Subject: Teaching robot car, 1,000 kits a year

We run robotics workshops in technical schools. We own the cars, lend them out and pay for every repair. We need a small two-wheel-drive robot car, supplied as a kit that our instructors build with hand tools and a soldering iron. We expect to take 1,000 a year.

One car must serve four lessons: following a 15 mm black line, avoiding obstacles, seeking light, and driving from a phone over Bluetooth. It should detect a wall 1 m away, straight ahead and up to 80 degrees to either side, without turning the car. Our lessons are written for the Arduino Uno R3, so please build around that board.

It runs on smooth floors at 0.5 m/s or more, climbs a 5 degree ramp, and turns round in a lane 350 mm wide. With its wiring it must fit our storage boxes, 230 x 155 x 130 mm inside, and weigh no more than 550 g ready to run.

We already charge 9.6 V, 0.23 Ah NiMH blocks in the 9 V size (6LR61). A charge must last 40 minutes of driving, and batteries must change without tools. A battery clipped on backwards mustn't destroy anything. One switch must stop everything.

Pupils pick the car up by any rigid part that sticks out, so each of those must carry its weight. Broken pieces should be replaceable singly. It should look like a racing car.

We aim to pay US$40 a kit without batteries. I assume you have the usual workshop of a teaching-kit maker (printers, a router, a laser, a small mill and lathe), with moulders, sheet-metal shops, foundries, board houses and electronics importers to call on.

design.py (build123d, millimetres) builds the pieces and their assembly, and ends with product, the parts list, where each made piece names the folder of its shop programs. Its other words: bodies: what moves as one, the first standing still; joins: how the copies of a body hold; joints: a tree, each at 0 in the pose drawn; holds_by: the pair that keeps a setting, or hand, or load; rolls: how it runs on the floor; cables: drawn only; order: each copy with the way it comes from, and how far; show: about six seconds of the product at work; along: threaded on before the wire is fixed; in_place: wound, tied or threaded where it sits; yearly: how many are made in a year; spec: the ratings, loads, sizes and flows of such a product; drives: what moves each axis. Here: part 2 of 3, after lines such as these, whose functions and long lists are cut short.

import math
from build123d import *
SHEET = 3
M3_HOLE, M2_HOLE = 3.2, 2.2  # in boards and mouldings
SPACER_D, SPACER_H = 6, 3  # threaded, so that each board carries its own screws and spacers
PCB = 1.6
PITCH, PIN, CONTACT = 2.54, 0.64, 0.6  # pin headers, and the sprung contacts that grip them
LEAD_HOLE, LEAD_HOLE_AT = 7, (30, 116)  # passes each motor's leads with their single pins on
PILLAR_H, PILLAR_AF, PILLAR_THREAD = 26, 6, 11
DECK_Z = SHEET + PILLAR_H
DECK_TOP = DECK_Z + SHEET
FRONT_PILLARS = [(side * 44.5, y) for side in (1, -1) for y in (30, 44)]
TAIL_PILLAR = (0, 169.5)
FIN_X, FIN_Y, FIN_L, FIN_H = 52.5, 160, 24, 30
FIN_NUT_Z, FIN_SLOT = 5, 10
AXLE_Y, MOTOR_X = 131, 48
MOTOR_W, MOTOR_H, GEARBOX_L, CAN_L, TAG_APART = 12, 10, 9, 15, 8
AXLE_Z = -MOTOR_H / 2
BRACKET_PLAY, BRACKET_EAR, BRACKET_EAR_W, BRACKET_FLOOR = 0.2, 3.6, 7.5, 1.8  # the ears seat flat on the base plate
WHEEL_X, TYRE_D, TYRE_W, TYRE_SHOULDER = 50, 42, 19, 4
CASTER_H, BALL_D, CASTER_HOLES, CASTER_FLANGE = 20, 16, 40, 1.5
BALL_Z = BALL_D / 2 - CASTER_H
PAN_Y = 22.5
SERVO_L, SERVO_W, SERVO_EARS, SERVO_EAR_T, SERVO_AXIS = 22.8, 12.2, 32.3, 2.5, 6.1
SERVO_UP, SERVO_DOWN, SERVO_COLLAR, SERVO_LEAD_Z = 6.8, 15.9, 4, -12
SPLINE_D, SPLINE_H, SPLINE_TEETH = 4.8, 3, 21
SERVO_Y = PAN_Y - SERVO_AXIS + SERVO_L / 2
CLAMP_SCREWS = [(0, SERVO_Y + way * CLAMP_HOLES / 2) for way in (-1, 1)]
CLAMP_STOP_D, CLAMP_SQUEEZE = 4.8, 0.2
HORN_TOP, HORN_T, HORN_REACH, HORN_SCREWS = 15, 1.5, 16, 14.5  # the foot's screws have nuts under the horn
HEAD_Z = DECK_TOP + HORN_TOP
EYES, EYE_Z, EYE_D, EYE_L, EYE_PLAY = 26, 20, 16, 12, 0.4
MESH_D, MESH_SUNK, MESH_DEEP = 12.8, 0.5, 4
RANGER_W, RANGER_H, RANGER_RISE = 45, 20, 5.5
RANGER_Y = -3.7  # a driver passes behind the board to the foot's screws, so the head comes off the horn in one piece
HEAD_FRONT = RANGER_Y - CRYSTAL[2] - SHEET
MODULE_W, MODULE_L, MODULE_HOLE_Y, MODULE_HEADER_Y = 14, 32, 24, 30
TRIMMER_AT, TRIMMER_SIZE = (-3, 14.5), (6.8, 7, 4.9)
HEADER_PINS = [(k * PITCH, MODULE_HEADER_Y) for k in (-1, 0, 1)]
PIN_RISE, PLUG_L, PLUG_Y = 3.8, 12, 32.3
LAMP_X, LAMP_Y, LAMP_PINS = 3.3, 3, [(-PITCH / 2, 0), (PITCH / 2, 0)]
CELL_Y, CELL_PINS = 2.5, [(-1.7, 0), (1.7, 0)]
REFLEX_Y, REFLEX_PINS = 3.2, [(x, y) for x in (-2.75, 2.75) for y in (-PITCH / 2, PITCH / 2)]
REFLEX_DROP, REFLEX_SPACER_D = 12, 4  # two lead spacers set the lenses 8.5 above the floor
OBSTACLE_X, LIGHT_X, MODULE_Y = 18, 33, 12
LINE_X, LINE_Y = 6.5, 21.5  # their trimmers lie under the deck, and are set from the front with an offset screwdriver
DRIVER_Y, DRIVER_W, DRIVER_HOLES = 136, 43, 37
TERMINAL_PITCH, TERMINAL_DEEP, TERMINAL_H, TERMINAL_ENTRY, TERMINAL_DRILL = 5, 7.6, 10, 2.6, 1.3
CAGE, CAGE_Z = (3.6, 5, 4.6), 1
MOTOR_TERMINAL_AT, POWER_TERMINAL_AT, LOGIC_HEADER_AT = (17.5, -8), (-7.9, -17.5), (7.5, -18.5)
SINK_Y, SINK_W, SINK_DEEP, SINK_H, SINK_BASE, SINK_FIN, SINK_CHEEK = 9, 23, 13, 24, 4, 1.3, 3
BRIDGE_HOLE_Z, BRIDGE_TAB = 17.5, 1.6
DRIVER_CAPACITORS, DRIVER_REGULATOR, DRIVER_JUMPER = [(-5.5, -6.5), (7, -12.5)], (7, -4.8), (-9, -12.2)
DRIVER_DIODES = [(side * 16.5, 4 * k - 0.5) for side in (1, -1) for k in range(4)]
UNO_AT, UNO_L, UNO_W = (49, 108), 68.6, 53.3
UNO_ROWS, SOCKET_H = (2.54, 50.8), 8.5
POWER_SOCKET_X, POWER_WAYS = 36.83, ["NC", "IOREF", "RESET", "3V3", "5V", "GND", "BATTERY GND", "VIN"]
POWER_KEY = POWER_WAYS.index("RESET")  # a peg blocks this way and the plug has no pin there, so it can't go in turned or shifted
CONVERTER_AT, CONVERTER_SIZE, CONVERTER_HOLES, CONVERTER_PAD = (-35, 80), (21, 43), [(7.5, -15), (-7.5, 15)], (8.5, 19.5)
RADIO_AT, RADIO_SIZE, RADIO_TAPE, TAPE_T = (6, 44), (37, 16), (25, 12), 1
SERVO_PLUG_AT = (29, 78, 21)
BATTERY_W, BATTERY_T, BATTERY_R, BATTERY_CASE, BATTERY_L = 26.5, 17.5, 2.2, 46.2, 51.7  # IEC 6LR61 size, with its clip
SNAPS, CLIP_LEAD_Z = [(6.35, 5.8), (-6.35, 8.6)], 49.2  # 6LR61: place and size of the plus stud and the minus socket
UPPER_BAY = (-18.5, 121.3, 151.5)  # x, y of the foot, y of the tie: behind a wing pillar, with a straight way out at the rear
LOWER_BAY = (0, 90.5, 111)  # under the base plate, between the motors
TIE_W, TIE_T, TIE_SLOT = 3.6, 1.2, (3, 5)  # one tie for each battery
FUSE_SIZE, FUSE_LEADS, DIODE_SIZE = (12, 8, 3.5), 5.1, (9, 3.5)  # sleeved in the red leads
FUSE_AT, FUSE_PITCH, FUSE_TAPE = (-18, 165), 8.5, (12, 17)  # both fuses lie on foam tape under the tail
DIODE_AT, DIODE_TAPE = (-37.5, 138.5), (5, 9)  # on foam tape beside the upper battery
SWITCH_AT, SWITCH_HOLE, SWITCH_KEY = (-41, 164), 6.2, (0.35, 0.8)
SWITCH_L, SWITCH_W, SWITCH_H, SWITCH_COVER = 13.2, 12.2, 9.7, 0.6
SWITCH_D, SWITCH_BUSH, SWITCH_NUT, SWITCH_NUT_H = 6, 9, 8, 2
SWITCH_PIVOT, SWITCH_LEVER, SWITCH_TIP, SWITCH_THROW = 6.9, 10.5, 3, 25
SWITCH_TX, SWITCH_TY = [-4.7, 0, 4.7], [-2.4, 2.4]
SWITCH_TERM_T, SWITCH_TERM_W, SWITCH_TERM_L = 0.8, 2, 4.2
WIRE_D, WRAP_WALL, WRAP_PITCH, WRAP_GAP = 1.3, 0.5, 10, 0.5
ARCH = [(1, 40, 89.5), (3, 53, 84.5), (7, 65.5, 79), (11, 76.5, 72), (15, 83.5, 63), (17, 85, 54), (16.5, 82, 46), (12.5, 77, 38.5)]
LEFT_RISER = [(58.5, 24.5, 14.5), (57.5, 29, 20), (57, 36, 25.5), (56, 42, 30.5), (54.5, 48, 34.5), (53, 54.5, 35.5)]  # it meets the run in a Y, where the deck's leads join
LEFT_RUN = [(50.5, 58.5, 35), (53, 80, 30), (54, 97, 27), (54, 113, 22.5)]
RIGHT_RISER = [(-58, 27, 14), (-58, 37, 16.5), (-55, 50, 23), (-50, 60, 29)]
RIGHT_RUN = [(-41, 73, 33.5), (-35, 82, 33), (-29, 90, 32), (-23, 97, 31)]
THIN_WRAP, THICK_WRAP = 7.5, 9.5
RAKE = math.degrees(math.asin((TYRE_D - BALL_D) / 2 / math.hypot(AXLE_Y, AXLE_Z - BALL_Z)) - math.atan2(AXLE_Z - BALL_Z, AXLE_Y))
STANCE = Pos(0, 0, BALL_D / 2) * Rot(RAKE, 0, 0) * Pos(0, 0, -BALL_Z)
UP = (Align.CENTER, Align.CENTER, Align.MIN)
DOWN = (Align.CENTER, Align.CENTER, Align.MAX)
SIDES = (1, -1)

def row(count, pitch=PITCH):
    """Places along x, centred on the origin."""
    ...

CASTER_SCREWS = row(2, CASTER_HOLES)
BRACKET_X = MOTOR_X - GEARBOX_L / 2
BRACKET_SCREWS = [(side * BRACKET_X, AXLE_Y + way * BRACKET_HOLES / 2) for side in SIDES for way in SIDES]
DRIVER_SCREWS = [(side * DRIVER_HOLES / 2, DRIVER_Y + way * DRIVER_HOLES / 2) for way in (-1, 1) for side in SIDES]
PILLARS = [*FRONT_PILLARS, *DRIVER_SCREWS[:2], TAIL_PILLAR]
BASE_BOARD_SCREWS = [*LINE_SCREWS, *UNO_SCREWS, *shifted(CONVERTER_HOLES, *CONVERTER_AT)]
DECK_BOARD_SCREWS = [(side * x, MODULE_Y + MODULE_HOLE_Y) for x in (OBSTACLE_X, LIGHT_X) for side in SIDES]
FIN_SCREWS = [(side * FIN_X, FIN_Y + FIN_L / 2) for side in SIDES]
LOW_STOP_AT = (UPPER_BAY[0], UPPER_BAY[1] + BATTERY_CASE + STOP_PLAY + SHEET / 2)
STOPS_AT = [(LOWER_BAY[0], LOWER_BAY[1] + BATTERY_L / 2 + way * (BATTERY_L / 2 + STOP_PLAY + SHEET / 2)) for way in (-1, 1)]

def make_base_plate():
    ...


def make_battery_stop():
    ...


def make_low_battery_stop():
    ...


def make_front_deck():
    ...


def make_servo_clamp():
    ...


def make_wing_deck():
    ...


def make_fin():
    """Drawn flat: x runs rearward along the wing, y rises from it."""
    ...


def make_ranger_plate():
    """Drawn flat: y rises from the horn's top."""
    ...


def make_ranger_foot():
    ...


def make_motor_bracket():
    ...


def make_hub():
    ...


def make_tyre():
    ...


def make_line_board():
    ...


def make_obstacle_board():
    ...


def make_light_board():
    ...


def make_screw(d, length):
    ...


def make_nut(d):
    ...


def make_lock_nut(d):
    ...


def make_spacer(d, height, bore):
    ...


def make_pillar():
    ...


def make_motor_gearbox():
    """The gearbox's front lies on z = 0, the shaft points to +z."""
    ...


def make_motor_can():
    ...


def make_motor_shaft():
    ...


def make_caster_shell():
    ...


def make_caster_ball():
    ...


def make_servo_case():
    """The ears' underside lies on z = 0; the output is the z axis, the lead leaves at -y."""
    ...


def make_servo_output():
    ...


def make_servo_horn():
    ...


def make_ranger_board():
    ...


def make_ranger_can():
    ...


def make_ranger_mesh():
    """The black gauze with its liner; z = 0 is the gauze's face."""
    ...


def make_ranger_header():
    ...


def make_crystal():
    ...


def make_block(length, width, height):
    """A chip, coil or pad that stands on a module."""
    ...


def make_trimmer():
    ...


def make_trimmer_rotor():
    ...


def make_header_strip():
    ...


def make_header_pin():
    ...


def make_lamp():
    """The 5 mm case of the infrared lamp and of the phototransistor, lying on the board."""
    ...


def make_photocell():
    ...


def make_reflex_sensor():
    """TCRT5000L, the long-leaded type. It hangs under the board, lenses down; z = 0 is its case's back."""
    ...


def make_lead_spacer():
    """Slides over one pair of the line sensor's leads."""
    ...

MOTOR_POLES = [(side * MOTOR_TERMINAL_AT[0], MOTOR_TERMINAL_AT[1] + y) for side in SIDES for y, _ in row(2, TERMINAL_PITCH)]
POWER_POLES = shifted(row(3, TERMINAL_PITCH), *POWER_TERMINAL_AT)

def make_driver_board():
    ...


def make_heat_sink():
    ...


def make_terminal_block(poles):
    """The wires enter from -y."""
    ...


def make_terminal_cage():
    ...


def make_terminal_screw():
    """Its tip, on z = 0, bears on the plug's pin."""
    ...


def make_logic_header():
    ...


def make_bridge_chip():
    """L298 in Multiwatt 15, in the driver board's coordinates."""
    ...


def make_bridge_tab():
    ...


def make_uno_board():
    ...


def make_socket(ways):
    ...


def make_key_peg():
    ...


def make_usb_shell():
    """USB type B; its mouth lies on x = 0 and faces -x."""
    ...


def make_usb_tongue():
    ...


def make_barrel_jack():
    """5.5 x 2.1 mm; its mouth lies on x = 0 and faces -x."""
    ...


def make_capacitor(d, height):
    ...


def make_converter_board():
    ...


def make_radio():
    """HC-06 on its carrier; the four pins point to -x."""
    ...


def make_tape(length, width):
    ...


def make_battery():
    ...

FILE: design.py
def make_battery_clip():
    """The leads leave at +x."""
    with BuildPart() as clip:
        with BuildSketch(Plane.XY.offset(BATTERY_CASE)):
            RectangleRounded(26, 13, 4)
        extrude(amount=BATTERY_L - BATTERY_CASE)
        fillet(clip.faces().sort_by(Axis.Z)[-1].edges(), 1.2)
        for x, d in SNAPS:
            with Locations((x, 0, BATTERY_CASE)):
                Cylinder(d / 2, 2.3, align=UP, mode=Mode.SUBTRACT)
    return clip.part


def make_fuse():
    """A radial type, lying flat in its heat-shrink sleeve; both leads enter at -x."""
    with BuildPart() as fuse:
        with BuildSketch(Plane.YZ):
            SlotOverall(*FUSE_SIZE[1:])
        extrude(amount=FUSE_SIZE[0] / 2, both=True)
        fillet([edge for end in fuse.faces().filter_by(Axis.X) for edge in end.edges()], 0.8)
    return fuse.part


def make_diode():
    """In its heat-shrink sleeve; the leads enter at the ends, along z."""
    with BuildPart() as diode:
        Cylinder(DIODE_SIZE[1] / 2, DIODE_SIZE[0])
        fillet(diode.edges().filter_by(GeomType.CIRCLE), 0.8)
    return diode.part


def make_cable_tie():
    """Drawn tight round one battery, which lies on z = 0, and the base plate behind it."""
    with BuildPart() as tie:
        with BuildSketch(Plane.XZ) as loop:
            for out, mode in ((TIE_T, Mode.ADD), (0, Mode.SUBTRACT)):
                with Locations((0, -SHEET - out)):
                    side = Rectangle(BATTERY_W + 2 * out, BATTERY_T + SHEET + 2 * out, align=(Align.CENTER, Align.MIN), mode=mode)
                for corners, radius in zip(side.vertices().group_by(Axis.Y), (0.8, BATTERY_R)):
                    fillet([loop.vertices().sort_by_distance(corner)[0] for corner in corners], radius + out)
        extrude(amount=TIE_W / 2, both=True)
        with Locations((BATTERY_W / 2 + 0.2, 0, BATTERY_T / 2)):
            Box(4.4, 6.2, 6.4, align=(Align.MIN, Align.CENTER, Align.CENTER))
    return tie.part


# Bought: power switch. The top of its case lies on z = 0, the lever swings along x.

def make_switch_bush():
    with BuildPart() as bush:
        Box(SWITCH_L, SWITCH_W, SWITCH_COVER, align=DOWN)  # steel cover over the case
        Cylinder(SWITCH_D / 2, SWITCH_BUSH, align=UP)
        chamfer(bush.edges().group_by(Axis.Z)[-1], 0.07 * SWITCH_D)
        with Locations((SWITCH_D / 2, 0)):
            Box(0.15 * SWITCH_D, 0.16 * SWITCH_D, SWITCH_BUSH, align=UP, mode=Mode.SUBTRACT)  # keyway
        with Locations((0, 0, SWITCH_PIVOT - 0.4 * SWITCH_D)):
            Cylinder(0.36 * SWITCH_D + 0.05, SWITCH_BUSH, align=UP, mode=Mode.SUBTRACT)
    return bush.part


def make_switch_case():
    with BuildPart() as case:
        with Locations((0, 0, -SWITCH_COVER)):
            Box(SWITCH_L - 0.4, SWITCH_W - 0.4, SWITCH_H - SWITCH_COVER, align=DOWN)
        chamfer(case.edges().group_by(Axis.Z)[0], 0.04 * SWITCH_L)
    return case.part


def make_switch_lever():
    """It lies at off."""
    reach = SWITCH_BUSH - SWITCH_PIVOT + SWITCH_LEVER - SWITCH_TIP / 2
    with BuildPart() as lever:
        with Locations(Location((0, 0, SWITCH_PIVOT), (0, -SWITCH_THROW / 2, 0))):
            Sphere(0.36 * SWITCH_D)  # turns in the bush
            Cone(0.17 * SWITCH_D, SWITCH_TIP / 2, reach, align=UP)
            with Locations((0, 0, reach)):
                Sphere(SWITCH_TIP / 2)
    return lever.part


def make_switch_terminals():
    with BuildPart() as terminals:
        with Locations([(x, y, -SWITCH_H) for x in SWITCH_TX for y in SWITCH_TY]):
            Box(SWITCH_TERM_T, SWITCH_TERM_W, SWITCH_TERM_L, align=DOWN)
            with Locations(Location((0, 0, -0.65 * SWITCH_TERM_L), (0, 90, 0))):
                Cylinder(0.55 + 0.04 * SWITCH_TERM_W, 2 * SWITCH_TERM_T, mode=Mode.SUBTRACT)
    return terminals.part


def make_switch_nut():
    with BuildPart() as nut:
        with BuildSketch():
            RegularPolygon(SWITCH_NUT / 2, 6, major_radius=False)
            Circle(SWITCH_D / 2, mode=Mode.SUBTRACT)
        extrude(amount=SWITCH_NUT_H)
    return nut.part


# Bought: jumper housings and spiral wrap

def make_plug(ways, male=False, keyed=None):
    """Jumper housings side by side: the mouths lie on z = 0, the wires leave at +z. The keyed way has no contact."""
    with BuildPart() as plug:
        with BuildSketch():
            with Locations(row(ways)):
                RectangleRounded(PITCH, PITCH, 0.3)
        extrude(amount=PLUG_L)
        with Locations([place for k, place in enumerate(row(ways)) if k != keyed]):
            if male:
                Box(PIN, PIN, 6, align=DOWN)
            else:
                Box(CONTACT, CONTACT, 6.5, align=UP, mode=Mode.SUBTRACT)
            with Locations((0, 0, PLUG_L)):
                Box(1.8, 1.8, 3, align=DOWN, mode=Mode.SUBTRACT)
            with Locations((0, PITCH / 2, 6)):
                Box(1.4, 0.8, 2.5, mode=Mode.SUBTRACT)  # window of the contact's latch
    return plug.part


def around(route, share, radius, angle):
    """The point at a radius from a wrap's middle line, at that share of its length."""
    ahead = route.tangent_at(share)
    across = (Vector(1, 0, 0) - ahead * ahead.X).normalized()
    return route.position_at(share) + (across * math.cos(angle) + ahead.cross(across) * math.sin(angle)) * radius


def make_wrap(points, d):
    """A strip wound round the line through these points, with its ends cut slantwise."""
    route = Edge.make_spline([Vector(p) for p in points])
    width = (WRAP_PITCH - WRAP_GAP) / route.length
    first, span = -0.6 * width, 1 + 0.2 * width
    turns = span * route.length / WRAP_PITCH
    count = math.ceil(12 * turns)
    rims = []
    for lead, radius in ((0, d / 2), (width, d / 2), (width, d / 2 - WRAP_WALL), (0, d / 2 - WRAP_WALL)):
        coil = [around(route, min(max(first + span * k / count + lead, 0), 1), radius, math.tau * turns * k / count) for k in range(count + 1)]
        rims.append(Edge.make_spline(coil, parameters=list(range(count + 1))))
    faces = [Face.make_surface_from_curves(rims[k - 1], rims[k]) for k in range(4)]
    faces += [Face.make_surface_from_curves(Edge.make_line(rims[0] @ end, rims[1] @ end), Edge.make_line(rims[3] @ end, rims[2] @ end)) for end in (0, 1)]
    with BuildPart() as wrap:
        add(Solid(Shell(faces)))
    return wrap.part


# Where the units lie in the chassis

OVER = Rot(180, 0, 0)
ON_BASE, ON_DECK = SHEET + SPACER_H, DECK_TOP + SPACER_H
MOTORS = [Plane((side * MOTOR_X, AXLE_Y, AXLE_Z), x_dir=(0, -side, 0), z_dir=(side, 0, 0)).location for side in SIDES]
WHEELS = [motor * Pos(0, 0, WHEEL_X - MOTOR_X) for motor in MOTORS]
BRACKETS = [Pos(side * BRACKET_X, AXLE_Y) * OVER for side in SIDES]
SERVO = Pos(0, PAN_Y, DECK_TOP)
HEAD = Pos(0, PAN_Y, HEAD_Z)
RANGER = HEAD * Pos(0, RANGER_Y, EYE_Z) * Rot(90, 0, 0)
LINES = [Pos(side * LINE_X, LINE_Y, ON_BASE) * Rot(0, 0, -90 * side) for side in SIDES]
OBSTACLES = [Pos(side * OBSTACLE_X, MODULE_Y, ON_DECK) for side in SIDES]
LIGHTS = [Pos(side * LIGHT_X, MODULE_Y, ON_DECK) for side in SIDES]
MODULES = [module * Pos(0, 0, PCB) for module in LINES + OBSTACLES + LIGHTS]
DRIVER = Pos(0, DRIVER_Y, ON_DECK + PCB)
POLES = [DRIVER * Pos(x, y) * Rot(0, 0, math.copysign(90, x)) for x, y in MOTOR_POLES] + [DRIVER * Pos(x, y) for x, y in POWER_POLES]
UNO = Pos(*UNO_AT, ON_BASE + PCB) * Rot(0, 0, 180)
CONVERTER = Pos(*CONVERTER_AT, ON_BASE + PCB)
RADIO = Pos(*RADIO_AT, SHEET + TAPE_T)
UPPER_FACE, LOWER_FACE = Pos(0, 0, SHEET), Rot(0, 180, 0)
BAYS = [Pos(UPPER_BAY[0], 0) * UPPER_FACE, Pos(LOWER_BAY[0], 0) * LOWER_FACE]
BATTERIES = [BAYS[0] * Pos(0, UPPER_BAY[1], BATTERY_T / 2) * Rot(-90, 0, 180), BAYS[1] * Pos(0, LOWER_BAY[1], BATTERY_T / 2) * Rot(-90, 0, 0)]
TIES = [BAYS[0] * Pos(0, UPPER_BAY[2]), BAYS[1] * Pos(0, LOWER_BAY[2])]
UPRIGHT = Pos(0, SHEET / 2) * Rot(90, 0, 0)
FUSES = [Pos(FUSE_AT[0], FUSE_AT[1] + side * FUSE_PITCH / 2, -TAPE_T - FUSE_SIZE[2] / 2) for side in SIDES]
DIODE = Pos(*DIODE_AT, SHEET + TAPE_T + DIODE_SIZE[1] / 2) * Rot(90, 0, 0)
SWITCH = Pos(*SWITCH_AT, DECK_Z) * Rot(0, 0, 90)

MODULE_PLUGS = [module * Pos(0, PLUG_Y, PIN_RISE) * Rot(-90, 0, 180) for module in MODULES]
RANGER_PLUG = RANGER * Pos(0, RANGER_H / 2 - 0.7, -PCB - RANGER_RISE) * Rot(-90, 0, 180)
RADIO_PLUG = RADIO * Pos(-RADIO_SIZE[0] / 2, 0, PCB + PITCH / 2) * Rot(0, -90, -90)
LOGIC_PLUG = DRIVER * Pos(*LOGIC_HEADER_AT, PITCH) * Rot(0, 0, 180)
POLE_PLUGS = [pole * Pos(0, -TERMINAL_DEEP / 2 - 0.2, TERMINAL_ENTRY) * Rot(90, 0, 0) for pole in POLES[:6]]
SERVO_PLUG = Pos(*SERVO_PLUG_AT) * Rot(90, 0, 0)
SERVO_JUMPER = SERVO_PLUG * OVER
UPPER_PLUG = UNO * Pos(32.77, UNO_ROWS[1], SOCKET_H)  # ground, D13 to D9
LOWER_PLUG = UNO * Pos(52.07, UNO_ROWS[1], SOCKET_H)  # D7 to D2
ANALOG_PLUG = UNO * Pos(57.15, UNO_ROWS[0], SOCKET_H)  # A0 to A5
POWER_PLUG = UNO * Pos(POWER_SOCKET_X, UNO_ROWS[0], SOCKET_H)


def point(x, y, z):
    """A point of the chassis as the car stands."""
    return [round(v, 3) for v in (STANCE * Pos(x, y, z)).position]


def way(x, y, z):
    return [round(v, 6) for v in Vector(x, y, z).rotate(Axis.X, RAKE)]


def tail(plug, place, ways, out=5.5):
    """A wire's first two points: inside its housing, and where it turns."""
    x = row(ways)[place][0]
    return [tuple((plug * Pos(x, 0, PLUG_L + z)).position) for z in (-1.5, out)]


def into(plug, place, ways, out=5.5):
    return tail(plug, place, ways, out)[::-1]


def lane(points, place, count):
    """One of several wires that lie side by side in a wrap, from one end of it to the other."""
    route = Edge.make_spline([Vector(p) for p in points])
    steps = math.ceil(route.length / 7)
    inside = [around(route, k / steps, 0.75 / math.sin(math.pi / count), math.tau * place / count) for k in range(steps + 1)]
    return [tuple(p) for p in inside]


def pad(side, end):
    """Down onto one of the converter's pads: plus at side 1; the input at end 1, the output at -1."""
    x, y = CONVERTER_AT[0] + side * CONVERTER_PAD[0], CONVERTER_AT[1] + end * CONVERTER_PAD[1]
    return [(x, y, ON_BASE + 12), (x, y, ON_BASE + PCB)]


def clip(battery, pole, out):
    """A battery clip's lead, and where it turns: 1 is plus, -1 minus."""
    return [tuple((battery * Pos(x, pole * 0.8, CLIP_LEAD_Z)).position) for x in (13, 13 + out)]


def fuse_lead(fuse, side, out):
    """One of a fuse's leads, and where it turns: 1 is the rear one."""
    return [tuple((fuse * Pos(-FUSE_SIZE[0] / 2 - x, side * FUSE_LEADS / 2)).position) for x in (-1, out)]


def diode_lead(end, out):
    """One of the diode's leads, and where it turns: 1 is the cathode, which points ahead."""
    return [tuple((DIODE * Pos(0, 0, end * (DIODE_SIZE[0] / 2 + z))).position) for z in (-1, out)]


def tag(pole, place, out=6):
    """Up to a tag of the switch: pole 1 is the drives', -1 the controller's; place 0 is the common tag, -1 the one that it meets when on."""
    tip = SWITCH * Pos(place * SWITCH_TX[-1], pole * SWITCH_TY[-1], -SWITCH_H - SWITCH_TERM_L)
    return [tuple((tip * Pos(0, 0, z)).position) for z in (-out, 0.5)]


def power(name, out=5.5):
    """Down into that way of the controller's power plug."""
    return into(POWER_PLUG, POWER_WAYS.index(name), len(POWER_WAYS), out)


def beside(points, x=0, y=0, z=0):
    return [(u + x, v + y, w + z) for u, v, w in points]


def wire(colour, *corners, d=WIRE_D, on_head=0):
    """A wire that rounds off these corners; its first points may ride on the head."""
    corners = [Vector(p) for p in corners]
    legs = list(zip(corners, corners[1:]))
    spots = [corners[0], *((a + b) / 2 for a, b in legs[1:-1]), corners[-1]]
    return {"d": d, "finish": f"{colour} plastic",
            "through": [["head" if k < on_head else "chassis", point(*spot), way(*(b - a).normalized())] for k, (spot, (a, b)) in enumerate(zip(spots, legs))]}


def wiring():
    line, obstacle, light = MODULE_PLUGS[0:2], MODULE_PLUGS[2:4], MODULE_PLUGS[4:6]
    leads = [  # batteries, fuses and switch; the leads pass round the edge of the base plate's tail
        wire("red", *clip(BATTERIES[0], 1, 9), *fuse_lead(FUSES[0], 1, 16)[::-1]),
        wire("red", *fuse_lead(FUSES[0], -1, 20), *tag(1, -1, 9)),
        wire("red", *clip(BATTERIES[1], 1, 6), (-36, 147, -7), *fuse_lead(FUSES[1], -1, 12)[::-1]),
        wire("red", *fuse_lead(FUSES[1], 1, 18), (-42, 165, 5), *tag(-1, 0, 4)),
        wire("red", *tag(-1, -1, 9)[::-1], *diode_lead(-1, 6)[::-1]),
    ]
    upper = [[*tag(1, 0, 7)[::-1], (-43, 176, 10), (-41, 182, 25.5)], [*clip(BATTERIES[0], -1, 7), (-39, 181, 24)]]
    lower = [diode_lead(1, 9), [*clip(BATTERIES[1], -1, 4), (-26, 152, -11), (-45, 160, -8), (-46, 159, 5), (-42, 149, 10), (-41, 129, 12)]]
    for k, colour in enumerate(("red", "black")):  # supplies: a module's plug has plus at place 2, ground at 1, its signal at 0
        pole, step, five_volts = 1 - 2 * k, 1.5 * k, power(("5V", "GND")[k], 7)[::-1]
        leads += [
            wire(colour, *upper[k], *beside([(0, 177, 27.5), (34, 181, 27.5), (46, 192, 28), (53, 194, 39), (65, 181, 33), (63, 150, 30), (53, 130, 31), (42, 117, 34),
                                             (26, 107, 40), (12, 105, 41), (6, 96, 38)], z=-step), *into(POLE_PLUGS[4 + k], 0, 1, 11 - 4 * k)),
            wire(colour, *tail(POLE_PLUGS[4 + k], 0, 1, 8), (-13 - step, 90, 24), (-25 - 9 * k, 97, 22), *pad(pole, 1)),
            wire(colour, *lower[k], *beside([(-36, 116, 20), (-22, 110, 24), (-5, 110, 37)], z=step), *power(("VIN", "BATTERY GND")[k], 7)),
            wire(colour, *five_volts, *beside([(24, 109, 34), (33, 110, 21), (44, 121, 19), (54, 120, 22)], y=step), *lane(LEFT_RUN, k, 5)[:0:-1],
                 *beside([(49.5, 55, 35.5), (39, 57, 35), (31, 69, 39)], z=-step / 2), *into(obstacle[0], 2 - k, 3, 9)),
            wire(colour, *five_volts, *beside([(0, 101, 35), (-18, 101, 30)], z=-step), *lane(RIGHT_RUN, 3 + k, 5)[::-1],
                 *beside([(-47, 62, 33), (-34, 61, 33), (-29, 74, 36), (-20, 76, 40)], z=-step), *into(obstacle[1], 2 - k, 3, 9)),
            *(wire(colour, *tail(obstacle[s], 2 - k, 3, 8 + step), *into(light[s], 2 - k, 3, 8 + step)) for s in (0, 1)),
            wire(colour, *tail(light[0], 2 - k, 3, 7), (41.5, 64, 40 - step), (44, 56.5, 38.5 - step), (52, 57.5, 36.5 - step), *lane(LEFT_RISER, k + 1, 3)[-2:1:-1], *into(line[0], 2 - k, 3, 11 - 2 * k)),
            wire(colour, *tail(light[1], 2 - k, 3, 8), (-44, 68 + step, 35), *lane(RIGHT_RISER, k + 1, 3)[:1:-1], *into(line[1], 2 - k, 3, 8)),
        ]
    leads += [  # the radio's supply
        wire("red", *tail(RADIO_PLUG, 3, 4, 6), (-31, 50, 20), (-22, 70, 23), (2, 88, 24), (16, 95, 35), *power("IOREF", 7)),
        wire("black", *tail(RADIO_PLUG, 2, 4, 8), (-31, 50, 21.5), (-18, 67, 26), (2, 74, 33), (20, 68, 36), *into(UPPER_PLUG, 0, 6, 6.5)),
    ]
    leads.append(wire("black", *pad(-1, 1)[::-1], (-32, 106, 23), (-14, 94, 24), (1, 95, 38), *power("BATTERY GND", 7)))  # the common ground
    for k, colour in enumerate(("brown", "orange", "black", "yellow")):  # the ranger stands upside down: ground, echo, trigger, 5 V
        ends = into(UPPER_PLUG, (0, 2, 1)[k], 6) if k < 3 else power("IOREF")
        turn = [(13, 72, 34), (19, 65, 35)] if k < 3 else [(10, 73, 33), (9, 79, 25), (15, 95, 34)]
        leads.append(wire(colour, *tail(RANGER_PLUG, 3 - k, 4, 4.5), (row(4)[k][0] * 0.4, 38, 91), *lane(ARCH, (k + 2) % 4, 4)[1:], *beside(turn, x=(1.5, -1.5, 0, 1.5)[k]), *ends, on_head=1))
    for k, colour in enumerate(("orange", "red", "brown")):  # servo: pulse, 5 V, ground
        out = beside([(0, PAN_Y - SERVO_AXIS + 1, DECK_TOP + SERVO_LEAD_Z), (0, 9.5, 20), (2, 9.5, 9.5), (3, 22, 10.5)], x=1.1 * (1 - k))
        loop = beside([(4, 34, 11), (27, 38, 12), (31, 51, 20)], z=1.1 * k)
        ends = [(24, 92, 33), (21, 67, 35), *into(UPPER_PLUG, 3, 6)] if k == 0 else [(16, 94 + 2 * k, 22), (0, 66, 21 + k), (-20 - 8 * (k - 1), 62, 22), *pad(3 - 2 * k, -1)]
        leads += [wire(colour, *out, *loop, *into(SERVO_PLUG, k, 3), d=1.1), wire(colour, *tail(SERVO_JUMPER, k, 3, 5 + 1.5 * k), *ends)]
    for k, colour in enumerate(("green", "white")):  # radio: receive, transmit
        leads.append(wire(colour, *tail(RADIO_PLUG, k, 4, 12), *beside([(-34, 53, 22), (-18, 64, 27), (2, 67, 35)], y=1.5 * k), *into(UPPER_PLUG, 4 + k, 6)))
    for k, colour in enumerate(("blue", "white", "orange", "violet", "grey", "yellow")):  # driver: ENB, IN4, IN3, IN2, IN1, ENA; the outer pairs cross, so that the enables get D6 and D3, which pulse
        x = -1.4 * k
        leads.append(wire(colour, *tail(LOGIC_PLUG, k, 6, 4.5), (10 + x, 108, 56), (7 + x, 98, 44), (3 + x, 80, 33), (3 + 1.6 * x, 68, 35), *into(LOWER_PLUG, (1, 0, 2, 3, 5, 4)[k], 6, 5.5 + 1.5 * (k % 2))))
    rear = [(54, 123, 22.5), (43, 125, 21), (32, 111, 22), (16, 110, 33)]
    leads += [  # sensor signals to A0 ... A5
        wire("grey", *tail(line[0], 0, 3, 8), *lane(LEFT_RISER, 0, 3)[1:], *lane(LEFT_RUN, 2, 5)[1:], *rear, (7, 109, 36), *into(ANALOG_PLUG, 0, 6)),
        wire("blue", *tail(obstacle[0], 0, 3, 5), (30, 64, 43), (42, 55, 38), (49, 56, 35), *lane(LEFT_RUN, 3, 5)[1:], *beside(rear, z=1.4), (5, 110, 36), *into(ANALOG_PLUG, 1, 6)),
        wire("#c8507d", *tail(light[0], 0, 3, 5), (38.5, 62.5, 31), (43.5, 56, 30.5), (50, 57.5, 33), *lane(LEFT_RUN, 4, 5)[1:], *beside(rear, z=-1.4), (3, 111, 36), *into(ANALOG_PLUG, 2, 6)),
        wire("orange", *tail(line[1], 0, 3, 10), *lane(RIGHT_RISER, 0, 3)[2:], *lane(RIGHT_RUN, 0, 5), (-18, 100, 35), *into(ANALOG_PLUG, 3, 6)),
        wire("blue", *tail(obstacle[1], 0, 3, 5), (-30, 62, 37), (-46, 65, 35), *lane(RIGHT_RUN, 1, 5)[1:], (-20, 101, 35), *into(ANALOG_PLUG, 4, 6)),
        wire("yellow", *tail(light[1], 0, 3, 4.5), (-42, 67, 36), *lane(RIGHT_RUN, 2, 5), (-23, 102, 35), *into(ANALOG_PLUG, 5, 6, 6.5)),
    ]
    tag_x = MOTOR_X - GEARBOX_L - CAN_L - 2
    for k, colour in enumerate(("#18a078", "#18a078", "#18a078", "white")):  # motors
        side, end = SIDES[k // 2], k % 2 - 0.5
        loop = [(52 + 4 * k, 126 + 2 * k, 31), (53 + 2 * k, 121 + k, 21), (42, 119 + 2 * k, 15)] if side == 1 else [(-46, 119 + k, 28), (-43, 113 + k, 14)]
        hole = [(side * (LEAD_HOLE_AT[0] - 2 * end), LEAD_HOLE_AT[1], z) for z in (10, -5)]
        under = [(side * (tag_x - 3), 123, -8), (side * (tag_x - 5), AXLE_Y + 1, -8)] if k % 2 else [(side * (tag_x + 1), 122, AXLE_Z)]
        leads.append(wire(colour, *tail(POLE_PLUGS[k], 0, 1, 7 + 3 * (k % 2)), *loop, *hole, *under, (side * tag_x, AXLE_Y + end * TAG_APART, AXLE_Z)))
    return leads


def copies(name, *numbers):
    return [f"{name}-{n}" for n in numbers]


def every(name, count):
    return copies(name, *range(1, count + 1))


def put(names, side=None, travel=25):
    return {"put": names, "from": way(*side), "travel": travel} if side else {"put": names}


def captive(*numbers):
    return [put(copies("Board screw", *numbers), ABOVE), put(copies("Spacer", *numbers), BELOW)]


def made(name, material, finish, **more):
    return {name: {"folder": name.lower().replace(" ", "_"), "material": material, "finish": finish, **more}}


def unit(bought, *parts):
    """The parts of one bought unit: name, material, finish, grams."""
    return {name: {"bought": bought, "material": material, "finish": finish, "grams": grams} for name, material, finish, grams in parts}


def thread(d, pitch, start, end):
    return {"male": False, "d": d, "pitch": pitch, "from": start, "to": end}


if __name__ == "__main__":
    def at(places, piece):
        return [STANCE * place * piece for place in places]

    def level(places, z, turn=Rot(0, 0, 0)):
        return [Pos(x, y, z) * turn for x, y in places]

    m3x12, m3x14, m2x6, m3_nut, lock_nut = make_screw(3, 12), make_screw(3, 14), make_screw(2, 6), make_nut(3), make_lock_nut(3)
    spacer, lamp, three_way, four_way = make_spacer(SPACER_D, SPACER_H, 3), make_lamp(), make_plug(3), make_plug(4)
    assembly = Compound(children=[
        STANCE * make_base_plate(),  # Base plate-1
        STANCE * Pos(0, 0, DECK_Z) * make_front_deck(),  # Front deck-1
        STANCE * Pos(0, 0, DECK_Z) * make_wing_deck(),  # Wing deck-1
        *at([Pos(side * FIN_X - SHEET / 2, FIN_Y, DECK_TOP) * Plane.YZ.location for side in SIDES], make_fin()),  # Fin
        *at(level(FIN_SCREWS, DECK_Z, OVER), m3x12),  # Fin screw
        *at(level(FIN_SCREWS, DECK_TOP + FIN_NUT_Z), m3_nut),  # Fin nut
        *at(level(PILLARS, SHEET), make_pillar()),  # Pillar
        *at(level(PILLARS, 0, OVER) + level(FRONT_PILLARS + [TAIL_PILLAR], DECK_TOP), m3x12),  # Pillar screw
        *at(MOTORS, make_motor_gearbox()),  # Motor gearbox
        *at(MOTORS, make_motor_can()),  # Motor can
        *at(MOTORS, make_motor_shaft()),  # Motor shaft
        *at(BRACKETS, make_motor_bracket()),  # Motor bracket
        *at(level(BRACKET_SCREWS, SHEET), make_screw(2, 8)),  # Bracket screw
        *at(level(BRACKET_SCREWS, -BRACKET_FLOOR, OVER), make_lock_nut(2)),  # Bracket nut
        *at(WHEELS, make_hub()),  # Hub
        *at(WHEELS, make_tyre()),  # Tyre
        STANCE * make_caster_shell(),  # Caster shell-1
        STANCE * Pos(0, 0, BALL_Z) * make_caster_ball(),  # Caster ball-1
        *at(level(CASTER_SCREWS, -CASTER_FLANGE, OVER), m3x14),  # Caster screw
        *at(level(CASTER_SCREWS, SHEET), m3_nut),  # Caster nut
        STANCE * SERVO * make_servo_case(),  # Servo case-1
        STANCE * SERVO * make_servo_output(),  # Servo output-1
        STANCE * SERVO * make_servo_horn(),  # Servo horn-1
        STANCE * HEAD * make_screw(2, 5),  # Horn screw-1
        STANCE * Pos(0, SERVO_Y, DECK_TOP + SERVO_EAR_T) * make_servo_clamp(),  # Servo clamp-1
        *at(level(CLAMP_SCREWS, DECK_TOP + SERVO_EAR_T + SHEET), make_screw(3, 16)),  # Clamp screw
        *at(level(CLAMP_SCREWS, DECK_TOP), make_spacer(CLAMP_STOP_D, SERVO_EAR_T - CLAMP_SQUEEZE, M3_HOLE)),  # Clamp spacer
        *at(level(CLAMP_SCREWS, DECK_Z, OVER), lock_nut),  # Clamp nut
        STANCE * HEAD * make_ranger_foot(),  # Ranger foot-1
        STANCE * HEAD * Pos(0, HEAD_FRONT + SHEET) * Rot(90, 0, 0) * make_ranger_plate(),  # Ranger plate-1
        *at([HEAD * place for place in level(row(2, HORN_SCREWS), SHEET)], m2x6),  # Foot screw
        *at([HEAD * place for place in level(row(2, HORN_SCREWS), -HORN_T, OVER)], make_nut(2)),  # Foot nut
        STANCE * RANGER * make_ranger_board(),  # Ranger board-1
        *at([RANGER * place for place in level(row(2, EYES), 0)], make_ranger_can()),  # Ranger can
        *at([RANGER * place for place in level(row(2, EYES), EYE_L - MESH_SUNK)], make_ranger_mesh()),  # Ranger mesh
        STANCE * RANGER * make_ranger_header(),  # Ranger header-1
        STANCE * RANGER * Pos(0, -7.5) * make_crystal(),  # Ranger crystal-1
        *at([RANGER * place for place in level([(-14, 0), (0, -3), (14, 0)], -PCB, OVER)], make_block(8.7, 4, 1.6)),  # Ranger chip
        *at(LINES, make_line_board()),  # Line board
        *at(OBSTACLES, make_obstacle_board()),  # Obstacle board
        *at(LIGHTS, make_light_board()),  # Light board
        *at([module * Pos(*TRIMMER_AT) for module in MODULES], make_trimmer()),  # Trimmer
        *at([module * Pos(*TRIMMER_AT, TRIMMER_SIZE[2]) for module in MODULES], make_trimmer_rotor()),  # Trimmer rotor
        *at([module * Pos(0, MODULE_HEADER_Y) for module in MODULES], make_header_strip()),  # Header strip
        *at([module * Pos(x, y) for module in MODULES for x, y in HEADER_PINS], make_header_pin()),  # Header pin
        *at([module * Pos(0, REFLEX_Y, -REFLEX_DROP) for module in LINES], make_reflex_sensor()),  # Line sensor
        *at([module * Pos(x, REFLEX_Y, -REFLEX_DROP) for module in LINES for x, _ in REFLEX_PINS[::2]], make_lead_spacer()),  # Lead spacer
        *at([module * Pos(LAMP_X, LAMP_Y, PCB) for module in OBSTACLES], lamp),  # Infrared LED
        *at([module * Pos(-LAMP_X, LAMP_Y, PCB) for module in OBSTACLES], lamp),  # Phototransistor
        *at([module * Pos(0, CELL_Y, PCB) for module in LIGHTS], make_photocell()),  # Photoresistor
        *at(level(BASE_BOARD_SCREWS, SHEET) + level(DECK_BOARD_SCREWS + DRIVER_SCREWS[2:] + DRIVER_SCREWS[:2], DECK_TOP), spacer),  # Spacer
        *at(level(BASE_BOARD_SCREWS, ON_BASE + PCB) + level(DECK_BOARD_SCREWS + DRIVER_SCREWS[2:], ON_DECK + PCB), m3x12),  # Board screw
        *at(level(BASE_BOARD_SCREWS, 0, OVER) + level(DECK_BOARD_SCREWS + DRIVER_SCREWS[2:], DECK_Z, OVER), lock_nut),  # Board nut
        *at(level(DRIVER_SCREWS[:2], ON_DECK + PCB), m3x14),  # Driver screw
        STANCE * DRIVER * Pos(0, 0, -PCB) * make_driver_board(),  # Driver board-1
        STANCE * DRIVER * make_bridge_chip(),  # Bridge chip-1
        STANCE * DRIVER * make_bridge_tab(),  # Bridge tab-1
        STANCE * DRIVER * Pos(0, SINK_Y) * make_heat_sink(),  # Heat sink-1
        STANCE * DRIVER * Pos(0, SINK_Y - BRIDGE_TAB, BRIDGE_HOLE_Z) * Rot(90, 0, 0) * make_screw(3, 6),  # Sink screw-1
        *at([DRIVER * place for place in level(DRIVER_CAPACITORS, 0)], make_capacitor(8, 10)),  # Driver capacitor
        *at([DRIVER * place for place in level(DRIVER_DIODES, 0)], make_block(4.3, 2.6, 2.2)),  # Driver diode
        STANCE * DRIVER * Pos(*DRIVER_REGULATOR) * make_block(6.6, 6.1, 2.3),  # Driver regulator-1
        STANCE * DRIVER * Pos(*DRIVER_JUMPER) * make_block(2 * PITCH, PITCH, SOCKET_H),  # Driver jumper-1
        *at([DRIVER * Pos(side * MOTOR_TERMINAL_AT[0], MOTOR_TERMINAL_AT[1]) * Rot(0, 0, 90 * side) for side in SIDES], make_terminal_block(2)),  # Motor terminal
        STANCE * DRIVER * Pos(*POWER_TERMINAL_AT) * make_terminal_block(3),  # Power terminal-1
        *at(POLES, make_terminal_cage()),  # Terminal cage
        *at([pole * Pos(0, 0, TERMINAL_ENTRY + PIN / 2) for pole in POLES], make_terminal_screw()),  # Terminal screw
        STANCE * DRIVER * Pos(*LOGIC_HEADER_AT) * make_logic_header(),  # Logic header-1
        STANCE * UNO * Pos(0, 0, -PCB) * make_uno_board(),  # Controller board-1
        STANCE * UNO * Pos(30.23, UNO_ROWS[1]) * make_socket(10),  # Controller long socket-1
        *at([UNO * Pos(54.61, UNO_ROWS[1]), UNO * Pos(POWER_SOCKET_X, UNO_ROWS[0])], make_socket(8)),  # Controller socket
        STANCE * UNO * Pos(57.15, UNO_ROWS[0]) * make_socket(6),  # Controller analog socket-1
        STANCE * UNO * Pos(-6.2, 38.1) * make_usb_shell(),  # Controller USB socket-1
        STANCE * UNO * Pos(-6.2, 38.1) * make_usb_tongue(),  # Controller USB tongue-1
        STANCE * UNO * Pos(-1.8, 7.6) * make_barrel_jack(),  # Controller jack-1
        STANCE * UNO * Pos(46.5, 16.5) * make_block(35.5, 10, 7),  # Controller chip-1
        STANCE * UNO * Pos(19, 26) * make_crystal(),  # Controller crystal-1
        *at([UNO * Pos(x, 9.5) for x in (18.5, 25.5)], make_capacitor(6.3, 5.5)),  # Controller capacitor

        STANCE * CONVERTER * Pos(0, 0, -PCB) * make_converter_board(),  # Converter board-1
        STANCE * CONVERTER * Pos(-3.5, -5.8) * make_block(12, 12, 7),  # Converter coil-1
        STANCE * CONVERTER * Pos(-3.5, 6.4) * make_block(12, 10, 4.5),  # Converter chip-1
        STANCE * CONVERTER * Pos(7, 0) * make_block(4.8, 9.5, 10),  # Converter trimmer-1
        *at([CONVERTER * Pos(0, y) for y in (-16.5, 16.5)], make_capacitor(8, 10)),  # Converter capacitor
        STANCE * RADIO * make_radio(),  # Radio-1
        STANCE * RADIO * Pos(0, 0, -TAPE_T) * make_tape(*RADIO_TAPE),  # Radio tape-1
        *at(BATTERIES, make_battery()),  # Battery
        *at(BATTERIES, make_battery_clip()),  # Battery clip
        *at(FUSES, make_fuse()),  # Fuse
        STANCE * Pos(*FUSE_AT, -TAPE_T) * make_tape(*FUSE_TAPE),  # Fuse tape-1
        STANCE * DIODE * make_diode(),  # Diode-1
        STANCE * Pos(*DIODE_AT, SHEET) * make_tape(*DIODE_TAPE),  # Diode tape-1
        *at(TIES, make_cable_tie()),  # Cable tie
        *at([Pos(*place) * LOWER_FACE * UPRIGHT for place in STOPS_AT], make_battery_stop()),  # Battery stop
        STANCE * Pos(*LOW_STOP_AT) * UPPER_FACE * UPRIGHT * make_low_battery_stop(),  # Low battery stop-1
        STANCE * SWITCH * make_switch_bush(),  # Power switch bush-1
        STANCE * SWITCH * make_switch_case(),  # Power switch case-1
        STANCE * SWITCH * make_switch_terminals(),  # Power switch terminals-1
        STANCE * SWITCH * make_switch_lever(),  # Power switch lever-1
        STANCE * SWITCH * Pos(0, 0, SHEET) * make_switch_nut(),  # Power switch nut-1
        *at(MODULE_PLUGS, three_way),  # Sensor plug
        STANCE * SERVO_PLUG * three_way,  # Servo plug-1
        STANCE * SERVO_JUMPER * make_plug(3, male=True),  # Servo jumper plug-1
        STANCE * RANGER_PLUG * four_way,  # Ranger plug-1
        STANCE * RADIO_PLUG * four_way,  # Radio plug-1
        STANCE * LOGIC_PLUG * make_plug(6),  # Logic plug-1
        *at([UPPER_PLUG, LOWER_PLUG, ANALOG_PLUG], make_plug(6, male=True)),  # Controller plug
        STANCE * POWER_PLUG * make_plug(len(POWER_WAYS), male=True, keyed=POWER_KEY),  # Power plug-1
        STANCE * POWER_PLUG * Pos(*row(len(POWER_WAYS))[POWER_KEY]) * make_key_peg(),  # Key peg-1
        *at(POLE_PLUGS, make_plug(1, male=True)),  # Terminal plug
        STANCE * make_wrap(ARCH, THIN_WRAP),  # Arch wrap-1
        STANCE * make_wrap(LEFT_RISER, THIN_WRAP),  # Left riser wrap-1
        STANCE * make_wrap(LEFT_RUN, THICK_WRAP),  # Left rear wrap-1
        STANCE * make_wrap(RIGHT_RISER, THIN_WRAP),  # Right riser wrap-1
        STANCE * make_wrap(RIGHT_RUN, THIN_WRAP),  # Right rear wrap-1
    ])

ABOVE, BELOW, AHEAD, BEHIND, LEFT, RIGHT = (0, 0, 1), (0, 0, -1), (0, -1, 0), (0, 1, 0), (1, 0, 0), (-1, 0, 0)
BLACK, BLUE, BOARD_BLUE, WHITE = "#0c0c0e plastic", "#1669c4 plastic", "#1d4f86 plastic", "#e9e8dc plastic"
BOARDS = every("Line board", 2) + every("Obstacle board", 2) + every("Light board", 2)
OPTICS = [copies("Line sensor", n) for n in (1, 2)] + [[f"Infrared LED-{n}", f"Phototransistor-{n}"] for n in (1, 2)] + [copies("Photoresistor", n) for n in (1, 2)]
HEADERS = [[f"Header strip-{n}", *copies("Header pin", 3 * n - 2, 3 * n - 1, 3 * n)] for n in range(1, 7)]
WRAPS = ["Arch wrap", "Left riser wrap", "Left rear wrap", "Right riser wrap", "Right rear wrap"]
RANGER_PARTS = ["Ranger board-1", *every("Ranger can", 2), *every("Ranger mesh", 2), "Ranger header-1", "Ranger crystal-1", *every("Ranger chip", 3)]
UNO_PARTS = ["Controller board-1", "Controller long socket-1", *every("Controller socket", 2), "Controller analog socket-1", "Controller USB socket-1", "Controller USB tongue-1",
             "Controller jack-1", "Controller chip-1", "Controller crystal-1", *every("Controller capacitor", 2)]
DRIVER_PARTS = ["Driver board-1", "Bridge chip-1", "Bridge tab-1", "Heat sink-1", "Sink screw-1", *every("Motor terminal", 2), "Power terminal-1", *every("Terminal cage", 7),
                *every("Terminal screw", 7), "Logic header-1", *every("Driver capacitor", 2), *every("Driver diode", 8), "Driver regulator-1", "Driver jumper-1"]
SWITCH_PARTS = ["Power switch bush-1", "Power switch case-1", "Power switch terminals-1", "Power switch lever-1"]
CONVERTER_PARTS = ["Converter board-1", "Converter coil-1", "Converter chip-1", "Converter trimmer-1", *every("Converter capacitor", 2)]

pieces = {
    **made("Base plate", "acrylic", BLACK),
    **made("Front deck", "acrylic", BLACK),
    **made("Wing deck", "acrylic", BLACK),
    **made("Fin", "acrylic", BLACK),
    **made("Servo clamp", "acrylic", BLACK),
    **made("Ranger plate", "acrylic", "clear"),
    **made("Ranger foot", "acrylic", "clear"),
    **made("Battery stop", "acrylic", BLACK),
    **made("Low battery stop", "acrylic", BLACK),
    **made("Motor bracket", "ABS", "#6b3a12 plastic"),
    **made("Hub", "ABS", WHITE),
    **made("Tyre", "rubber NR", "black rubber"),
    **made("Line board", "FR4", BOARD_BLUE),
    **made("Obstacle board", "FR4", BOARD_BLUE),
    **made("Light board", "FR4", BOARD_BLUE),
    "Pillar screw": {"bought": "ISO7045 M3x12"},
    "Board screw": {"bought": "ISO7045 M3x12"},
    "Driver screw": {"bought": "ISO7045 M3x14"},
    "Fin screw": {"bought": "ISO7045 M3x12"},
    "Caster screw": {"bought": "ISO7045 M3x14"},
    "Clamp screw": {"bought": "ISO7045 M3x16"},
    "Bracket screw": {"bought": "ISO7045 M2x8"},
    "Horn screw": {"bought": "ISO7045 M2x5"},
    "Foot screw": {"bought": "ISO7045 M2x6"},
    "Foot nut": {"bought": "ISO4032 M2"},
    "Board nut": {"bought": "ISO10511 M3"},
    "Clamp nut": {"bought": "ISO10511 M3"},
    "Fin nut": {"bought": "ISO4032 M3"},
    "Caster nut": {"bought": "ISO4032 M3", "finish": "brass"},
    "Bracket nut": {"bought": "ISO10511 M2"},
    **unit("round spacer M3 x 2.3, bore 3.2, outside 4.8, black nylon", ("Clamp spacer", "pa6", BLACK, 0.03)),
    **unit("round spacer M3 x 3, threaded, outside 6, nylon", ("Spacer", "pa6", WHITE, 0.07)),
    **unit("hexagon standoff M3 x 26, female-female, 6 across flats, nylon", ("Pillar", "pa6", WHITE, 0.75)),
    **unit("LED lead spacer 4 x 12, two holes 2.54 apart, black nylon", ("Lead spacer", "pa6", BLACK, 0.15)),
    **unit("micro metal gear motor N20, 6 V, 300 rpm, 50:1", ("Motor gearbox", "brass", "brass", 2.5), ("Motor can", "steel", "zinc steel", 6), ("Motor shaft", "steel", "steel", 1.5)),
    **unit("ball castor CY-15A, 16 mm steel ball, two ears 40 apart", ("Caster shell", "steel", "blackened steel", 20), ("Caster ball", "bearing steel", "chrome", 17)),
    **unit("hobby servo micro 9 g, plastic gears, potentiometer, 0.15 N m, 5 V", ("Servo case", "PC", "#1a35b8 plastic", 8.3), ("Servo output", "pom", WHITE, 0.3), ("Servo horn", "pom", WHITE, 0.4)),
    **unit("ultrasonic sensor module HC-SR04, 5 V 15 mA", ("Ranger board", "FR4", BOARD_BLUE, 3), ("Ranger can", "aluminium", "aluminium", 2), ("Ranger mesh", "steel", "#202020 paint", 0.1),
           ("Ranger header", "brass", "nickel", 0.3), ("Ranger crystal", "steel", "nickel", 0.4), ("Ranger chip", "epoxy", BLACK, 0.2)),
    **unit("controller module Arduino Uno R3, 7 to 12 V", ("Controller board", "FR4", BOARD_BLUE, 12), ("Controller long socket", "PBT", BLACK, 0.8), ("Controller socket", "PBT", BLACK, 0.6),
           ("Controller analog socket", "PBT", BLACK, 0.5), ("Controller USB socket", "steel", "nickel", 3), ("Controller USB tongue", "PBT", WHITE, 0.5), ("Controller jack", "PBT", BLACK, 1.5),
           ("Controller chip", "epoxy", BLACK, 4), ("Controller crystal", "steel", "nickel", 0.5), ("Controller capacitor", "aluminium", "aluminium", 0.4)),
    **unit("motor driver module L298N, dual H-bridge, 7 to 12 V on its own 5 V regulator, 2 A a channel", ("Driver board", "FR4", "#a82a22 plastic", 5.5),
           ("Bridge chip", "epoxy", BLACK, 2), ("Bridge tab", "copper", "nickel", 4), ("Heat sink", "aluminium 6063-T6", "black anodised", 10), ("Sink screw", "steel", "zinc steel", 0.7),
           ("Motor terminal", "pa66", BLUE, 0.5), ("Power terminal", "pa66", BLUE, 0.7), ("Terminal cage", "brass", "nickel", 0.4), ("Terminal screw", "steel", "nickel", 0.15),
           ("Logic header", "brass", BLACK, 0.35), ("Driver capacitor", "aluminium", "aluminium", 0.8), ("Driver diode", "epoxy", BLACK, 0.07),
           ("Driver regulator", "epoxy", BLACK, 0.3), ("Driver jumper", "PBT", BLACK, 0.15)),
    **unit("step-down converter module LM2596, 3 A, set to 5 V", ("Converter board", "FR4", BOARD_BLUE, 3), ("Converter coil", "ferrite", BLACK, 3.5), ("Converter chip", "epoxy", BLACK, 1.6),
           ("Converter trimmer", "PBT", BLUE, 0.8), ("Converter capacitor", "aluminium", "aluminium", 1)),
    **unit("Bluetooth radio module HC-06, 5 V 40 mA", ("Radio", "FR4", BOARD_BLUE, 3.5)),
    **unit("double-sided foam tape 25 x 12 x 1", ("Radio tape", "foam", BLACK, 0.1)),
    **unit("double-sided foam tape 17 x 12 x 1", ("Fuse tape", "foam", BLACK, 0.07)),
    **unit("double-sided foam tape 9 x 5 x 1", ("Diode tape", "foam", BLACK, 0.02)),
    **unit("rechargeable 9 V block battery, NiMH with eight cells, 9.6 V, 0.23 Ah, with a side-entry snap clip on 300 mm leads",
           ("Battery", "plastic case with cells", "#18181a paint", 45), ("Battery clip", "pvc", BLACK, 2.4)),
    **unit("toggle switch M6, on-on, DPDT, 3 A 250 V", ("Power switch bush", "brass", "nickel", 1.7), ("Power switch case", "thermoset plastic", BLACK, 1.9),
           ("Power switch terminals", "brass", "tin", 0.36), ("Power switch lever", "brass", "chrome", 0.9)),
    **unit("panel nut M6 x 0.75, 8 across flats", ("Power switch nut", "brass", "nickel", 0.4)),
    **unit("Schottky diode 1N5819, 40 V 1 A, sleeved in line", ("Diode", "epoxy in heat-shrink", BLACK, 0.4)),
    **unit("resettable fuse, holds 1.1 A, trips at 2.2 A, 16 V, sleeved in line", ("Fuse", "polymer PTC in heat-shrink", BLACK, 0.5)),
    **unit("releasable cable tie 3.6 x 140, nylon, 180 N", ("Cable tie", "pa66", BLACK, 0.7)),
    **unit("trimmer potentiometer 3362P, 10 k, 0.5 W", ("Trimmer", "PBT", BLUE, 0.4), ("Trimmer rotor", "PBT", "#c9ccd0 plastic", 0.05)),
    **unit("3-pin header, 2.54 mm, bent above its strip", ("Header strip", "PBT", BLACK, 0.06), ("Header pin", "brass", "nickel", 0.05)),
    **unit("reflective optical sensor TCRT5000L", ("Line sensor", "PC", BLACK, 0.3)),
    **unit("infrared LED 5 mm, 940 nm, 20 mA", ("Infrared LED", "epoxy", "clear", 0.3)),
    **unit("phototransistor 5 mm, 940 nm, with daylight filter", ("Phototransistor", "epoxy", BLACK, 0.3)),
    **unit("photoresistor GL5528, 10 k at 10 lux", ("Photoresistor", "ceramic", "#cfa996 plastic", 0.2)),
    **unit("jumper wire plug 2.54 mm, female, 3 ways, 3 A", ("Sensor plug", "PBT", BLACK, 0.4)),
    **unit("jumper wire plug 2.54 mm, female, 4 ways, 3 A", ("Ranger plug", "PBT", BLACK, 0.5)),
    **unit("jumper wire plug 2.54 mm, female, 4 ways, 3 A, for the radio", ("Radio plug", "PBT", BLACK, 0.5)),
    **unit("jumper wire plug 2.54 mm, female, 6 ways, 3 A", ("Logic plug", "PBT", BLACK, 0.8)),
    **unit("servo plug 2.54 mm, female, 3 ways, 3 A", ("Servo plug", "PBT", BLACK, 0.4)),
    **unit("jumper wire plug 2.54 mm, male, 3 ways, 3 A", ("Servo jumper plug", "PBT", BLACK, 0.45)),
    **unit("jumper wire plug 2.54 mm, male, 6 ways, 3 A", ("Controller plug", "PBT", BLACK, 0.9)),
    **unit("jumper wire plug 2.54 mm, male, 8 ways, 3 A, one left empty as its key", ("Power plug", "PBT", BLACK, 1.1)),
    **unit("polarising peg for 2.54 mm sockets", ("Key peg", "pa66", WHITE, 0.01)),
    **unit("jumper wire plug 2.54 mm, male, 1 way, 3 A", ("Terminal plug", "PBT", BLACK, 0.15)),
    **{name: {"bought": f"spiral wrap 6 mm, polyethylene, cut for the {name[:-5].lower()}", "material": "LDPE", "finish": "#dcdde0 plastic", "flexible": True} for name in WRAPS},
}
pieces["Cable tie"]["flexible"] = True
pieces["Pillar"]["threads"] = [thread(3, 0.5, [0, 0, 0], [0, 0, PILLAR_THREAD]), thread(3, 0.5, [0, 0, PILLAR_H], [0, 0, PILLAR_H - PILLAR_THREAD])]
pieces["Spacer"]["threads"] = [thread(3, 0.5, [0, 0, 0], [0, 0, SPACER_H])]
pieces["Power switch bush"]["threads"] = [{**thread(SWITCH_D, 0.75, [0, 0, 0.5], [0, 0, SWITCH_BUSH]), "male": True}]
pieces["Power switch nut"]["threads"] = [thread(SWITCH_D, 0.75, [0, 0, 0], [0, 0, SWITCH_NUT_H])]
pieces["Heat sink"]["threads"] = [thread(3, 0.5, [0, 0, BRIDGE_HOLE_Z], [0, SINK_BASE, BRIDGE_HOLE_Z])]
pieces["Sink screw"]["threads"] = [{**thread(3, 0.5, [0, 0, 0], [0, 0, -6]), "male": True}]
pieces["Terminal cage"]["threads"] = [thread(2.5, 0.45, [0, 0, CAGE_Z + CAGE[2]], [0, 0, TERMINAL_ENTRY + 1.3])]
pieces["Terminal screw"]["threads"] = [{**thread(2.5, 0.45, [0, 0, 4], [0, 0, 0]), "male": True}]
pieces["Servo output"]["threads"] = [thread(2, 0.4, [0, 0, SERVO_UP + SERVO_COLLAR + SPLINE_H], [0, 0, SERVO_UP + SERVO_COLLAR - 1.5])]

product = {
    "name": "Two-wheel drive robot car kit",
    "yearly": 1000,
    "pieces": pieces,
    "bodies": {
        "chassis": ["Base plate-1"],
        "left wheel": ["Motor shaft-1", "Hub-1", "Tyre-1"],
        "right wheel": ["Motor shaft-2", "Hub-2", "Tyre-2"],
        "caster ball": ["Caster ball-1"],
        "switch lever": ["Power switch lever-1"],
        "head": ["Servo output-1", "Servo horn-1", "Horn screw-1", "Ranger foot-1", "Ranger plate-1", *every("Foot screw", 2), *every("Foot nut", 2), *RANGER_PARTS, "Ranger plug-1"],
    },
    "joins": [
        *([f"Hub-{n}", f"{other}-{n}", "press"] for n in (1, 2) for other in ("Motor shaft", "Tyre")),
        ["Ranger plate-1", "Ranger foot-1", "glue"],  # solvent-free adhesive, which doesn't craze the cut edges
        *([can, "Ranger plate-1", "glue"] for can in every("Ranger can", 2)),  # a dab of hot-melt
        *([stop, "Base plate-1", "glue"] for stop in (*every("Battery stop", 2), "Low battery stop-1")),
        *([f"{part} tape-1", "Base plate-1", "glue"] for part in ("Radio", "Fuse", "Diode")),
        *([f"{part}-{n}", f"{part} tape-1", "glue"] for part, n in (("Radio", 1), ("Fuse", 1), ("Fuse", 2), ("Diode", 1))),
        *([part, board, "solder"] for n, board in enumerate(BOARDS) for part in (f"Trimmer-{n + 1}", *HEADERS[n][1:], *OPTICS[n])),
        *([f"Sensor plug-{n + 1}", HEADERS[n][2], "press"] for n in range(6)),
        ["Ranger plug-1", "Ranger header-1", "press"],
        ["Radio plug-1", "Radio-1", "press"],
        ["Servo jumper plug-1", "Servo plug-1", "press"],
        ["Logic plug-1", "Logic header-1", "press"],
        ["Controller plug-1", "Controller long socket-1", "press"],
        ["Controller plug-2", "Controller socket-1", "press"],
        ["Controller plug-3", "Controller analog socket-1", "press"],
        ["Power plug-1", "Controller socket-2", "press"],
        ["Key peg-1", "Controller socket-2", "press"],
        *([f"Cable tie-{n}", f"Battery-{n}", "tie"] for n in (1, 2)),
    ],
    "joints": [
        {"name": "left wheel", "type": "hinge", "on": "chassis", "moves": "left wheel", "at": point(MOTOR_X, AXLE_Y, AXLE_Z), "axis": [1, 0, 0]},
        {"name": "right wheel", "type": "hinge", "on": "chassis", "moves": "right wheel", "at": point(-MOTOR_X, AXLE_Y, AXLE_Z), "axis": [1, 0, 0]},
        {"name": "caster", "type": "hinge", "on": "chassis", "moves": "caster ball", "at": point(0, 0, BALL_Z), "axis": [1, 0, 0]},  # it rolls every way
        {"name": "pan", "type": "hinge", "on": "chassis", "moves": "head", "at": point(0, PAN_Y, HEAD_Z), "axis": way(*ABOVE), "range": [-90, 90]},
        {"name": "power switch", "type": "hinge", "on": "chassis", "moves": "switch lever", "at": point(*SWITCH_AT, DECK_Z + SWITCH_PIVOT), "axis": list(RIGHT),
         "range": [0, SWITCH_THROW], "holds_by": ["Power switch lever-1", "Power switch bush-1"]},
    ],
    "drives": [
        {"joint": "left wheel", "by": ["Motor gearbox-1", "Motor shaft-1"], "rated": 0.02, "peak": 0.04, "speed": 1800},
        {"joint": "right wheel", "by": ["Motor gearbox-2", "Motor shaft-2"], "rated": 0.02, "peak": 0.04, "speed": 1800},
        {"joint": "pan", "by": ["Servo case-1", "Servo output-1"], "rated": 0.05, "peak": 0.15, "speed": 500},
    ],
    "rolls": {"along": [0, -1, 0], "wheels": [["left wheel", "Tyre-1"], ["right wheel", "Tyre-2"], ["caster", "Caster ball-1"]]},
    # Rails: two 9 V blocks, NiMH with eight cells (9.6 V, 0.23 Ah, 1 ohm charged, 1.5 half spent; alkaline ones sag too far), good for about 50 minutes.
    #   Each red lead runs through a fuse and one pole of the power switch, which stops all drives and the controller at once.
    #   Drive rail, upper battery: 0.25 A running, 1.5 A in brief peaks. It feeds the driver's power terminal and from there the converter, and nothing that senses.
    #     Half spent, it holds 8.1 V as both motors start (6.3 V at the motors) and 7.1 V with the servo stalled as well; the regulators need 6.5 V.
    #     Wrongly connected, it is shorted by the driver's eight diodes and its fuse trips.
    #   The converter, 5 V and 3 A, feeds only the servo (0.7 A stalled).
    #   Logic rail, lower battery: 0.25 A at 8.8 V, through a diode against reversal to the controller's VIN.
    #     The controller's 5 V rail (0.2 A; 1 W in its regulator) feeds the six optical modules from its 5V pin, and the ranger and the radio (55 mA) from IOREF, which is the same copper.
    #   A black lead to the controller makes the grounds common; it is soldered in the converter's minus input pad, beside the lead from the driver's ground terminal.
    # Loads: each motor (0.4 A stalled) hangs on one channel of the driver (2 A) by two leads; pulses on ENA and ENB keep it at 6 V. The driver's jumper feeds its logic from its own regulator.
    # Signals: driver D2 to D7, radio D9 and D10, servo D11, ranger echo D12 and trigger D13, optical modules A0 to A5.
    # No contact takes more than two leads: the supply loops on from plug to plug, two 28 AWG leads in one crimp.
    # The wraps and the servo's plugs hang on their leads, and the arch sways as the head pans
    "cables": wiring(),
    "order": [
        put(["Base plate-1"]),
        put(every("Battery stop", 2), BELOW),
        put(["Low battery stop-1"], ABOVE),
        put(every("Bracket screw", 4), ABOVE),  # they pilot the brackets
        *(step for n, side in ((1, LEFT), (2, RIGHT)) for step in (  # a blade behind the last gear takes the force that presses the wheel on
            {"group": f"wheel {n}", "steps": [put([f"Hub-{n}"]), put([f"Tyre-{n}"], side)]},
            {"group": f"drive {n}", "steps": [
                put([f"Motor gearbox-{n}", f"Motor can-{n}", f"Motor shaft-{n}"]),
                put([f"Motor bracket-{n}"], BELOW),
                put([f"@wheel {n}"], side)]},
            put([f"@drive {n}"], BELOW, 45))),
        put(every("Bracket nut", 4), BELOW),
        put(["Caster shell-1", "Caster ball-1"], BELOW),
        put(every("Caster screw", 2), BELOW),
        put(every("Caster nut", 2), ABOVE),
        # Each board gets its screws and threaded spacers on the bench; the screws then pilot it in the plate
        *({"group": f"module {n + 1}", "steps": [
            put([board]),
            put([f"Trimmer-{n + 1}", f"Trimmer rotor-{n + 1}"], ABOVE),
            put(HEADERS[n], ABOVE),
            *([put(copies("Lead spacer", 2 * n + 1, 2 * n + 2), BELOW)] if n < 2 else []),
            put(OPTICS[n], BELOW if n < 2 else ABOVE),
            *captive(screw)]} for n, (board, screw) in enumerate(zip(BOARDS, (1, 2, 8, 9, 10, 11)))),
        {"group": "controller", "steps": [put(UNO_PARTS), put(["Key peg-1"], ABOVE), *captive(3, 4, 5)]},
        {"group": "converter", "steps": [put(CONVERTER_PARTS), *captive(6, 7)]},
